Builders of ion sources, detectors and electrostatic chucks need to bring one high-voltage conductor through the wall of an ultra-high-vacuum chamber. They want a coaxial feedthrough with a grounded shield that they weld into a bored stainless flange. The user clamps a flexible lead to the conductor in vacuum. In air, a standard SHV-20 cable plug locks on by a quarter turn. Chambers are baked often, with the plug removed. Voltage is steady DC and stays off during pump-down.

We need 1,000 a year. We are an ordinary vacuum-component maker with sheet work, machining, grinding, arc and beam welding, furnaces, plating and leak testing. Outside suppliers offer castings, drawn parts, glass seals, technical ceramics, plastics, wire and filler metals.

| Item | Target or limit |
|---|---|
| Rating | 20 kV DC to ground; 15 A continuous |
| Vacuum | 10⁻¹⁰ mbar; helium leak under 10⁻⁹ mbar·l/s |
| Bake | 450 °C throughout, repeated |
| Weld end | Ø15.75 ±0.05 mm, from existing flange bores |
| Reach into vacuum | at most 40 mm from the weld end |
| Vacuum conductor | Ø2.39 mm (0.094 in), at least 7 mm straight and bare |
| Reach into air | at most 80 mm from the weld end |
| Plug loads | 20 N push on the centre contact; 450 N proof pull on the cable |
| Works cost | under €150 |

Nominal plug interface (no toleranced standard exists):

| Feature | Size, mm |
|---|---|
| Nose | Ø13.4 over the last 17.85 |
| Two opposite lugs | Ø2.35; 15.75 over tips; centres 7.2 from the mouth |
| Shield bore | Ø11.6, with room for plug insulation 50 deep |
| Insulating tube | Ø7.5 outside, Ø3.5 inside; ends 1.5 below the mouth |
| Centre contact | Ø1.6 x 5; tip 32 below the tube's end |

# The design

### What the brief loads

Three things act together: 20 kV between a thin conductor and a grounded shell, a 450 °C bake, and a leak limit that leaves no room for a doubtful joint. The mechanical loads on the seal are small. The atmosphere pushes on the seal with 0.1 MPa x 99 mm² = 10 N, over the Ø11.25 mm where the seal meets the shell. The plug's socket adds 20 N in the same direction, toward the vacuum. A cable pull of 450 N is the largest force, so it should go from the lugs straight into the shell and never reach the ceramic.

The bake rules out elastomers and plastics. The barrier has to be metal and ceramic, joined by brazing and welding.

### One ceramic from vacuum to plug

The plug wants an insulating tube deep in the jack, and the vacuum side wants an insulator too. A short seal ceramic with a separate polymer tube would be simpler to press, but PTFE does not survive 450 °C. Without the tube, the bare pin faces the Ø11.6 shell across 4.6 mm of air. That is 20/4.6 = 4.3 kV/mm, above the roughly 3 kV/mm that air bears. So one alumina piece, 89.05 mm long, does both jobs.

Its wall under the grounded seal is (8 − 2.6)/2 = 2.7 mm, or 7.4 kV/mm on average. Round the plug's socket the wall is 2.0 mm, fixed by the plug.

### Ceramic standing out into the vacuum

The live end could sit inside the shell and save reach. A live cap of Ø7.9 inside the Ø14.3 lip would then have 3.2 mm of vacuum around it, or 6.3 kV/mm at metal edges. I let the ceramic stand out instead. The cap's rim is 18.5 mm from the weld lip, about 1.1 kV/mm. The Ø9 barrel is 25.4 mm long, of which 17.2 mm stands outside the shell. With the cap and 9.3 mm of pin, the reach is 34.6 mm, inside the 40 mm allowed.

### Keeping steel away from the braze

Alumina grows about 7 ppm/K and stainless steel 17. If the ceramic were brazed straight into the shell, the steel would shrink 0.76% more between the filler's freezing point near 780 °C and room temperature. That is 0.06 mm across the Ø8 seal land, forced on the joint by a wall (15.75 − 8.15)/2 = 3.8 mm thick.

A thin sleeve of Kovar, which stays close to alumina, goes between them. Its band is brazed round the ceramic and its rim is edge-welded to the shell. The mismatch moves to that weld: 12 ppm/K x 430 K x 11.25 mm = 0.06 mm on the diameter in a bake. Two lips share it, the sleeve's cup and a lip on the shell, each 0.5 mm thick. A groove 1 mm wide and 2.3 mm deep frees the shell's lip. I estimate that some 20 MPa reaches the braze, still to be tested.

The same groove separates the outer lip, 0.725 mm thick, which the user welds. Heat from that weld has at least 10 mm of metal to cross before it reaches a braze.

### A pin held at one end

The pin is nickel 200. Kovar would match the cap but has about five times the resistance, and copper would oxidise on the air side in a bake. At Ø2.39 mm the section is 4.49 mm², so 15 A gives 3.3 A/mm². Resistance is about 1.7 mΩ, and the loss 0.38 W.

Nickel outgrows alumina by 8 ppm/K x 430 K x 60 mm = 0.2 mm between the cap and the contact's tip. Fixing both ends would put that into the ceramic. I braze the pin only in the cap and let it slide in a Ø2.6 guide bore 50 mm long, which also centres it for the socket.

The cap is a hollow Kovar cup. Its skirt is brazed round the ceramic's neck. A collar with a 0.35 mm wall and a 1.5 mm lap holds the pin, thin enough to follow the nickel. The hollow opens into the air-filled ceramic bore, so it traps no gas.

### The jack and its lugs

The plug fixes the nose, bore and lugs. The bore is 59 mm deep, which leaves room for the 50 mm of plug insulation. Behind it come a 1.85 mm stop and the sleeve's 9 mm seat, and the shell ends at 69.85 mm. The mouth has a 25° lead-in, 0.35 mm a side, that closes the plug's slit contact.

The lugs are integral with the shell. Pressed-in lugs would need holes through a wall of 0.9 mm or less. Each lug carries 225 N. With the force halfway up its exposed height, 0.79 mm above its flat, bending is 225 x 0.79/1.27 = 140 MPa. At the very tip it would be 243 MPa, above the 170 MPa minimum yield of annealed 304L. So the shell's bar is cold-drawn, with a yield of at least 300 MPa.

### Making 1,000 a year under €150

- **Shell:** turned from cold-drawn 304L bar. The lugs are milled from a collar left on the nose, and the relief groove is milled with a long 1 mm cutter.
- **Sleeve and cap:** drawn cups would save metal, but every €10,000 of dies adds €10 apiece in the first year. I turn both from bar. Their main bores narrow one way, so all seats are cut in one chucking. Both are annealed and nickel-plated for the braze.
- **Insulator:** pressed isostatically on a stepped mandrel, turned green, fired, ground outside, then metallised and nickelled in two bands. The bores stay as fired, so they have clearance.
- **Pin:** stock wire, left as drawn, with only its ends turned.
- **Bought:** three silver-copper braze rings (BVAg-8), of 0.45, 0.6 and 0.65 mm wire.

The gaps on the ceramic are 0.075 mm a side before coating and about 0.04 mm after. The pin's gap is 0.055 mm, and 0.05 mm once the cap is plated.

### Braze first, weld last

Brazing the shell in the same furnace run would save the laser weld. But a bad ceramic joint would then scrap the shell as well. So the insert is made and tested first.

1. Lay the cap face down on a graphite block and pass the pin through it into a blind hole.
2. Drop one ring onto the collar and lay another on the skirt's rim.
3. Lower the insulator onto the cap's step.
4. Drop the sleeve onto the barrel's shoulder and lay the third ring on its band.
5. Braze all three joints in one vacuum run, cool slowly and helium-test.
6. Slide the insert into the shell, centre its tube with a bush in the jack, and laser-weld the two flush lips from the vacuum side.
7. Test for leaks, continuity and voltage; gauge the bayonet; clean and bag.

### Check against the brief

- **20 kV DC:** to be tested. With the plug off, the shortest way through air from contact to shell is about 36 mm.
- **15 A:** to be tested for temperature. The Ø1.6 contact runs at 7.5 A/mm² over its 5 mm.
- **Vacuum and leak rate:** to be tested on every piece.
- **Repeated 450 °C bake:** to be tested. The braze round the pin yields slightly at one end in each bake. So do the two welded lips, which share 12 ppm/K x 430 K = 0.52% of strain, more than they bear elastically. Their life in bakes must be worked out before release.
- **Weld end:** met, Ø15.75 nominal, with ±0.05 held in turning. The lugs' tips go no further out.
- **Reach into vacuum:** met, 34.6 mm.
- **Bare conductor:** met, 9.3 mm, of which 8.2 mm is straight below the rounded tip, against the 7 mm asked.
- **Reach into air:** met, 69.85 mm of the 80 mm allowed.
- **20 N push:** met. The smallest braze, round the pin, sees 20.5 N/11.3 mm² = 1.8 MPa in shear. The sleeve's weld, if fused 0.5 mm deep, sees 30 N/18 mm² = 1.7 MPa. Such joints bear roughly 100 MPa in shear.
- **450 N cable pull:** to be tested. In annealed bar a lug loaded at its tip would yield. The cold-drawn bar has at least 300 MPa against the 243 MPa there. The lugs may share the load unevenly: one that takes the whole pull at half its exposed height sees 450 x 0.79/1.27 = 280 MPa, and at its tip 450 x 1.375/1.27 = 487 MPa, which is above yield. The wall under each lug is only 0.7 mm, and its bending isn't worked out. Both need settling first, from the way real plugs bear on the lugs, with a stronger bar if they fall short. The pull, made after bakes, must still prove it.
- **Plug fit:** nominal sizes are followed; to be gauged with real plugs.
- **€150:** not costed; suppliers' prices and shop hours have to be added up. Turned cups, stock wire, one furnace run and a shell without plating serve it.

I accept these weak spots. Air round the pin and tube discharges partially while the voltage changes, from an estimated 2 kV, so this is not a pulse or corona-free rating. The furnace leaves the pin soft: 13 N sideways at its tip gives 13 x 9.3/1.34 = 90 MPa, about its yield, so the lead must be flexible. Corrosive gas attacks the silver braze, so a chamber that uses it needs another filler. A cracked or leaking feedthrough is cut out and replaced.

design.py (build123d, millimetres) builds the pieces and their assembly, and ends with product, the parts list, where each made piece names the folder of its shop programs. Its other words: bodies: what moves as one, the first standing still; joins: how the copies of a body hold; order: each copy with the way it comes from, and how far; stands: false if it is held, hung or bolted down; mounted: what a wall, door or bench holds; part_of: the larger machine; yearly: how many are made in a year; spec: the ratings, loads, sizes and flows of such a product.

FILE: design.py
"""Weld-in SHV-20 coaxial vacuum feedthrough: 20 kV DC, 15 A, grounded shield, exposed insulator."""
from build123d import *


# Each piece lies along its z, from its vacuum end at 0 toward the air side.
WELD_PLAY = 0.05  # on the diameter, sleeve in shell
BAND_PLAY = 0.15  # round the ceramic, where metallising and nickel take 0.07 of it
EDGE = 0.1

# Shell: the body is the 0.620 in weld end
BODY_D, BODY_L, SHELL_L = 15.75, 52, 69.85
BODY_CHAMFER, SHOULDER_R = 0.2, 0.3
LIP_BORE, LIP_L = 14.3, 4.8  # thin lip for the weld into the wall
INNER_LIP_D, INNER_LIP_AT = 12.3, 2.5  # thin lip for the weld to the sleeve, freed by a relief groove
SEAT_D, SEAT_DEPTH, STOP_BORE = 11.3, 9, 10  # takes the seal sleeve, flush with the inner lip
# Shell: the nose is the SHV-20 bayonet jack; nominal sizes, to be gauged with the plug
NOSE_D, NOSE_R = 13.4, 0.5
JACK_BORE, JACK_DEPTH = 11.6, 59  # takes the plug's outer contact and insulation
LEAD_IN, LEAD_ANGLE = 0.35, 25  # closes the flared outer contact
LUG_D, LUG_SETBACK = 2.35, 7.2
LUG_FLAT_D, OVER_FLATS = 5.85, 13
TRACK_D, TRACK_W = 13.3, 3.3  # milled band between the lugs
LUG_Z = SHELL_L - LUG_SETBACK

# Pin: 0.094 in conductor, for a barrel clamp in vacuum and the SHV-20 plug's socket in air
PIN_D, PIN_OUT, TIP_R = 2.39, 9.3, 1.1
PIN_L = 71  # it ends deep in the insulator, over 35 through air from the shell
CONTACT_D, CONTACT_L, CONTACT_R, CONTACT_TAPER = 1.6, 5, 0.7, 0.5  # turned down for the socket

# Insulator: at a steady 20 kV its wall of 2 or more bears the voltage, with 25 of surface in vacuum and 90 in air.
# The jack holds air, so the rating is for DC and is not a corona-free one.
BARREL_D, BARREL_OUT, BARREL_CHAMFER = 9, 17.2, 0.3
NECK_D = 7.05
LAND_D, LAND_L, LAND_TAPER = 8, 6, 1.5  # the sleeve is brazed round it, against the barrel's shoulder
TUBE_D, TUBE_SETBACK, TUBE_CHAMFER = 7.5, 1.5, 0.3  # SHV-20 jack's dielectric
TUBE_BORE, TUBE_DEPTH = 3.5, 39  # takes the plug's socket
GUIDE_BORE = 2.6  # centres the pin up to its contact and lets it lengthen
ROOT_R, END_CHAMFER = 0.2, 0.15

# Cap
CAP_OUT = 25.3  # from the lip to the cap's face
CROWN_D, CROWN_L, CROWN_R = 7.2, 2.5, 0.3
SKIRT_D, CAP_L = 7.9, 6.8
CAP_HOLE, CAP_FLOOR, CROWN_BORE = 2.5, 0.5, 6.4  # the hollow crown vents along the pin
COLLAR_D, PIN_LAP = 3.2, 1.5  # a short, thin collar carries the pin's ring and follows the nickel in a bake
SKIRT_BORE, CAP_STEP = NECK_D + BAND_PLAY, 4.6  # the step sits on the ceramic

# Seal sleeve: a thin cup whose rim follows the steel in a bake, while its band stays with the ceramic
CUP_WALL, BAND_WALL, WELL_FLOOR = 0.5, 0.4, 0.8
SLEEVE_L, CUP_CHAMFER = 9, 0.2
CUP_D, CUP_L = SEAT_D - WELD_PLAY, SEAT_DEPTH - INNER_LIP_AT
WELL_D, WELL_L = CUP_D - 2 * CUP_WALL, CUP_L - WELL_FLOOR
BAND_BORE = LAND_D + BAND_PLAY
BAND_OD = BAND_BORE + 2 * BAND_WALL

# Braze rings: round wire, each lying on the metal above its gap; drawn as the fillets that they leave there
BRAZE_LEG, PIN_BRAZE_LEG = 0.4, 0.3

# Places along the axis from the weld lip, and the insulator's lengths that follow from them
INSULATOR_AT = CAP_STEP - CAP_OUT
PIN_AT = -CAP_OUT - PIN_OUT
NECK_L = -BARREL_OUT - INSULATOR_AT
BARREL_END = INNER_LIP_AT + WELL_L - INSULATOR_AT
LAND_END = BARREL_END + LAND_L
INSULATOR_L = SHELL_L - TUBE_SETBACK - INSULATOR_AT
AXIS_Z, ROLL = BODY_D / 2, 25

UP = (Align.CENTER, Align.CENTER, Align.MIN)


def rim(part, d, z):
    """The circular edge of diameter d at height z."""
    circles = part.edges().filter_by(GeomType.CIRCLE)
    return circles.filter_by(lambda e: abs(2 * e.radius - d) + (e.arc_center - (0, 0, z)).length < 1e-4)


def make_shell():
    with BuildPart() as shell:
        Cylinder(BODY_D / 2, BODY_L, align=UP)
        Cylinder(NOSE_D / 2, SHELL_L, align=UP)
        with BuildSketch(Plane.XY.offset(LUG_Z)):
            Circle(BODY_D / 2)
            Circle(TRACK_D / 2, mode=Mode.SUBTRACT)
        extrude(amount=TRACK_W / 2, both=True, mode=Mode.SUBTRACT)
        for side in (1, -1):
            flat = Plane((0, side * OVER_FLATS / 2, LUG_Z), z_dir=(0, side, 0))
            with BuildSketch(flat):
                Circle(LUG_FLAT_D / 2)
            extrude(amount=LUG_D, mode=Mode.SUBTRACT)
            with BuildSketch(flat):
                Circle(LUG_D / 2)
            extrude(amount=LUG_D)
        Cylinder(BODY_D / 2, SHELL_L, align=UP, mode=Mode.INTERSECT)  # the lugs pass through the weld hole
        for d, depth in (STOP_BORE, SHELL_L), (SEAT_D, SEAT_DEPTH), (LIP_BORE, INNER_LIP_AT):
            Cylinder(d / 2, depth, align=UP, mode=Mode.SUBTRACT)
        with BuildSketch():
            Circle(LIP_BORE / 2)
            Circle(INNER_LIP_D / 2, mode=Mode.SUBTRACT)
        extrude(amount=LIP_L, mode=Mode.SUBTRACT)
        with Locations((0, 0, SHELL_L)):
            CounterSinkHole(JACK_BORE / 2, JACK_BORE / 2 + LEAD_IN, JACK_DEPTH, 2 * LEAD_ANGLE)
        fillet(rim(shell, NOSE_D, SHELL_L), NOSE_R)
        fillet(rim(shell, NOSE_D, BODY_L), SHOULDER_R)
        chamfer(rim(shell, BODY_D, BODY_L), BODY_CHAMFER)
        chamfer(rim(shell, BODY_D, 0) + rim(shell, LIP_BORE, 0), EDGE)
    return shell.part


def make_insulator():
    with BuildPart() as insulator:
        Cylinder(NECK_D / 2, NECK_L, align=UP)
        with Locations((0, 0, NECK_L)):
            Cylinder(BARREL_D / 2, BARREL_END - NECK_L, align=UP)
            Cylinder(TUBE_D / 2, INSULATOR_L - NECK_L, align=UP)
        with Locations((0, 0, BARREL_END)):
            Cylinder(LAND_D / 2, LAND_L, align=UP)
        with Locations((0, 0, LAND_END)):
            Cone(LAND_D / 2, TUBE_D / 2, LAND_TAPER, align=UP)
        Hole(GUIDE_BORE / 2)
        with Locations((0, 0, INSULATOR_L)):
            Hole(TUBE_BORE / 2, TUBE_DEPTH)
        fillet(rim(insulator, NECK_D, NECK_L) + rim(insulator, LAND_D, BARREL_END), ROOT_R)
        chamfer(rim(insulator, BARREL_D, NECK_L), BARREL_CHAMFER)
        chamfer(rim(insulator, NECK_D, 0) + rim(insulator, BARREL_D, BARREL_END), END_CHAMFER)
        chamfer(rim(insulator, TUBE_D, INSULATOR_L) + rim(insulator, TUBE_BORE, INSULATOR_L), TUBE_CHAMFER)
    return insulator.part


def make_seal_sleeve():
    with BuildPart() as sleeve:
        for d, length in (CUP_D, CUP_L), (BAND_OD, SLEEVE_L):
            Cylinder(d / 2, length, align=UP)
        for d, depth in (WELL_D, WELL_L), (BAND_BORE, SLEEVE_L):
            Cylinder(d / 2, depth, align=UP, mode=Mode.SUBTRACT)
        chamfer(rim(sleeve, CUP_D, CUP_L), CUP_CHAMFER)
        chamfer(rim(sleeve, BAND_BORE, WELL_L), EDGE)  # clears the root of the land
    return sleeve.part


def make_cap():
    with BuildPart() as cap:
        Cylinder(CROWN_D / 2, CROWN_L, align=UP)
        with Locations((0, 0, CROWN_L)):
            Cylinder(SKIRT_D / 2, CAP_L - CROWN_L, align=UP)
        for d, z in (CROWN_BORE, CAP_FLOOR), (SKIRT_BORE, CAP_STEP):
            with Locations((0, 0, z)):
                Cylinder(d / 2, CAP_L, align=UP, mode=Mode.SUBTRACT)
        Cylinder(COLLAR_D / 2, PIN_LAP, align=UP)
        Hole(CAP_HOLE / 2)
        fillet(rim(cap, CROWN_D, 0), CROWN_R)
        chamfer(rim(cap, SKIRT_D, CROWN_L), EDGE)
    return cap.part


def make_pin():
    with BuildPart() as pin:
        with BuildSketch(Plane.XZ) as half:
            root = PIN_L - CONTACT_L
            Polygon((0, 0), (PIN_D / 2, 0), (PIN_D / 2, root - CONTACT_TAPER), (CONTACT_D / 2, root),
                    (CONTACT_D / 2, PIN_L), (0, PIN_L), align=None)
            for end, radius in (0, TIP_R), (-1, CONTACT_R):
                fillet(half.vertices().group_by(Axis.Y)[end].sort_by(Axis.X)[-1], radius)
        revolve(axis=Axis.Z)
    return pin.part


def make_braze_ring(d, leg=BRAZE_LEG):
    """Silver-copper round diameter d, on the face z = 0."""
    with BuildPart() as ring:
        with BuildSketch(Plane.XZ):
            Polygon((d / 2, 0), (d / 2 + leg, 0), (d / 2, leg), align=None)
        revolve(axis=Axis.Z)
    return ring.part


def on_axis(x):
    return Location((x, 0, AXIS_Z), (0, 90, 90 - ROLL))


if __name__ == "__main__":
    assembly = Compound(children=[
        on_axis(0) * make_shell(),  # Shell-1
        on_axis(INNER_LIP_AT) * make_seal_sleeve(),  # Seal sleeve-1
        on_axis(INSULATOR_AT) * make_insulator(),  # Insulator-1
        on_axis(-CAP_OUT) * make_cap(),  # Cap-1
        on_axis(PIN_AT) * make_pin(),  # Pin-1
        on_axis(INNER_LIP_AT + SLEEVE_L) * make_braze_ring(LAND_D),  # Sleeve braze ring-1
        on_axis(CAP_L - CAP_OUT) * make_braze_ring(NECK_D),  # Cap braze ring-1
        on_axis(PIN_LAP - CAP_OUT) * make_braze_ring(PIN_D, PIN_BRAZE_LEG),  # Pin braze ring-1
    ])

RINGS = {  # bore, wire, and the inner and outer piece of the joint that it fills
    "Sleeve braze ring": (BAND_BORE, 0.65, "Insulator-1", "Seal sleeve-1"),
    "Cap braze ring": (SKIRT_BORE, 0.6, "Insulator-1", "Cap-1"),
    "Pin braze ring": (CAP_HOLE, 0.45, "Pin-1", "Cap-1"),
}
STACK = ["Cap", "Pin", "Pin braze ring", "Cap braze ring", "Insulator", "Seal sleeve", "Sleeve braze ring"]  # from the bottom up

product = {
    "name": "SHV-20 coaxial weld-in feedthrough",
    "yearly": 1000,
    "part_of": "vacuum chamber",
    "stands": False, "mounted": ["Shell-1"],  # the user welds it into the chamber's wall
    "pieces": {
        "Shell": {"folder": "shell", "material": "stainless steel 304L cold-drawn", "finish": "stainless steel"},  # yield at least 300 MPa, for the lugs
        "Seal sleeve": {"folder": "seal_sleeve", "material": "nickel alloy Kovar", "finish": "nickel"},
        "Insulator": {"folder": "insulator", "material": "ceramic Al2O3", "finish": "white ceramic"},  # its two metallised bands are not drawn
        "Cap": {"folder": "cap", "material": "nickel alloy Kovar", "finish": "nickel"},
        "Pin": {"folder": "pin", "material": "nickel alloy 200", "finish": "nickel"},
        **{ring: {"bought": f"braze preform BVAg-8, bore {d:g}, wire {wire}", "material": "silver-copper", "finish": "#d6d0b4 metal"}
           for ring, (d, wire, _, _) in RINGS.items()},
    },
    "bodies": {"feedthrough": ["Shell-1"]},
    "joins": [*[[*pair, "braze"] for ring, (_, _, inner, outer) in RINGS.items()  # one run in the vacuum furnace
                for pair in ((inner, outer), (f"{ring}-1", inner), (f"{ring}-1", outer))],
              ["Seal sleeve-1", "Shell-1", "weld"]],  # laser edge weld of the two flush lips, from the vacuum side
    "order": [{"group": "insert", "steps": [{"put": [f"{name}-1"], "from": [1, 0, 0], "travel": PIN_L} for name in STACK]},
              {"put": ["@insert"]},
              {"put": ["Shell-1"], "from": [1, 0, 0], "travel": SHELL_L}],  # a bush in the jack centres the tube for the weld
    "spec": {
        "mates": [["Shell-1", f"weld end {BODY_D}", [0, 0, AXIS_Z], [-1, 0, 0]],
                  ["Shell-1", "SHV-20 jack", [SHELL_L, 0, AXIS_Z], [1, 0, 0]],
                  ["Pin-1", f"conductor {PIN_D}", [PIN_AT, 0, AXIS_Z], [-1, 0, 0]]],
        "vacuum": [f"{name}-1" for name in ["Shell", *STACK]],
        "mbar": 1e-10, "bar": 1, "bake_c": 450, "range_c": [-200, 450],
        "volts": 20000, "amps": 15, "watts": 0.4,  # watts: the pin's own loss
        "loads": [{"on": "Pin-1", "newtons": 20, "way": [-1, 0, 0], "at": [PIN_AT + PIN_L, 0, AXIS_Z]},  # the plug's socket
                  {"on": "Insulator-1", "newtons": 10, "way": [-1, 0, 0]},  # the atmosphere
                  {"on": "Shell-1", "newtons": 450, "way": [1, 0, 0], "at": [LUG_Z, 0, AXIS_Z]}],  # proof pull on the two lugs
        "size": [SHELL_L - PIN_AT, BODY_D, BODY_D], "grams": 60,
    },
}
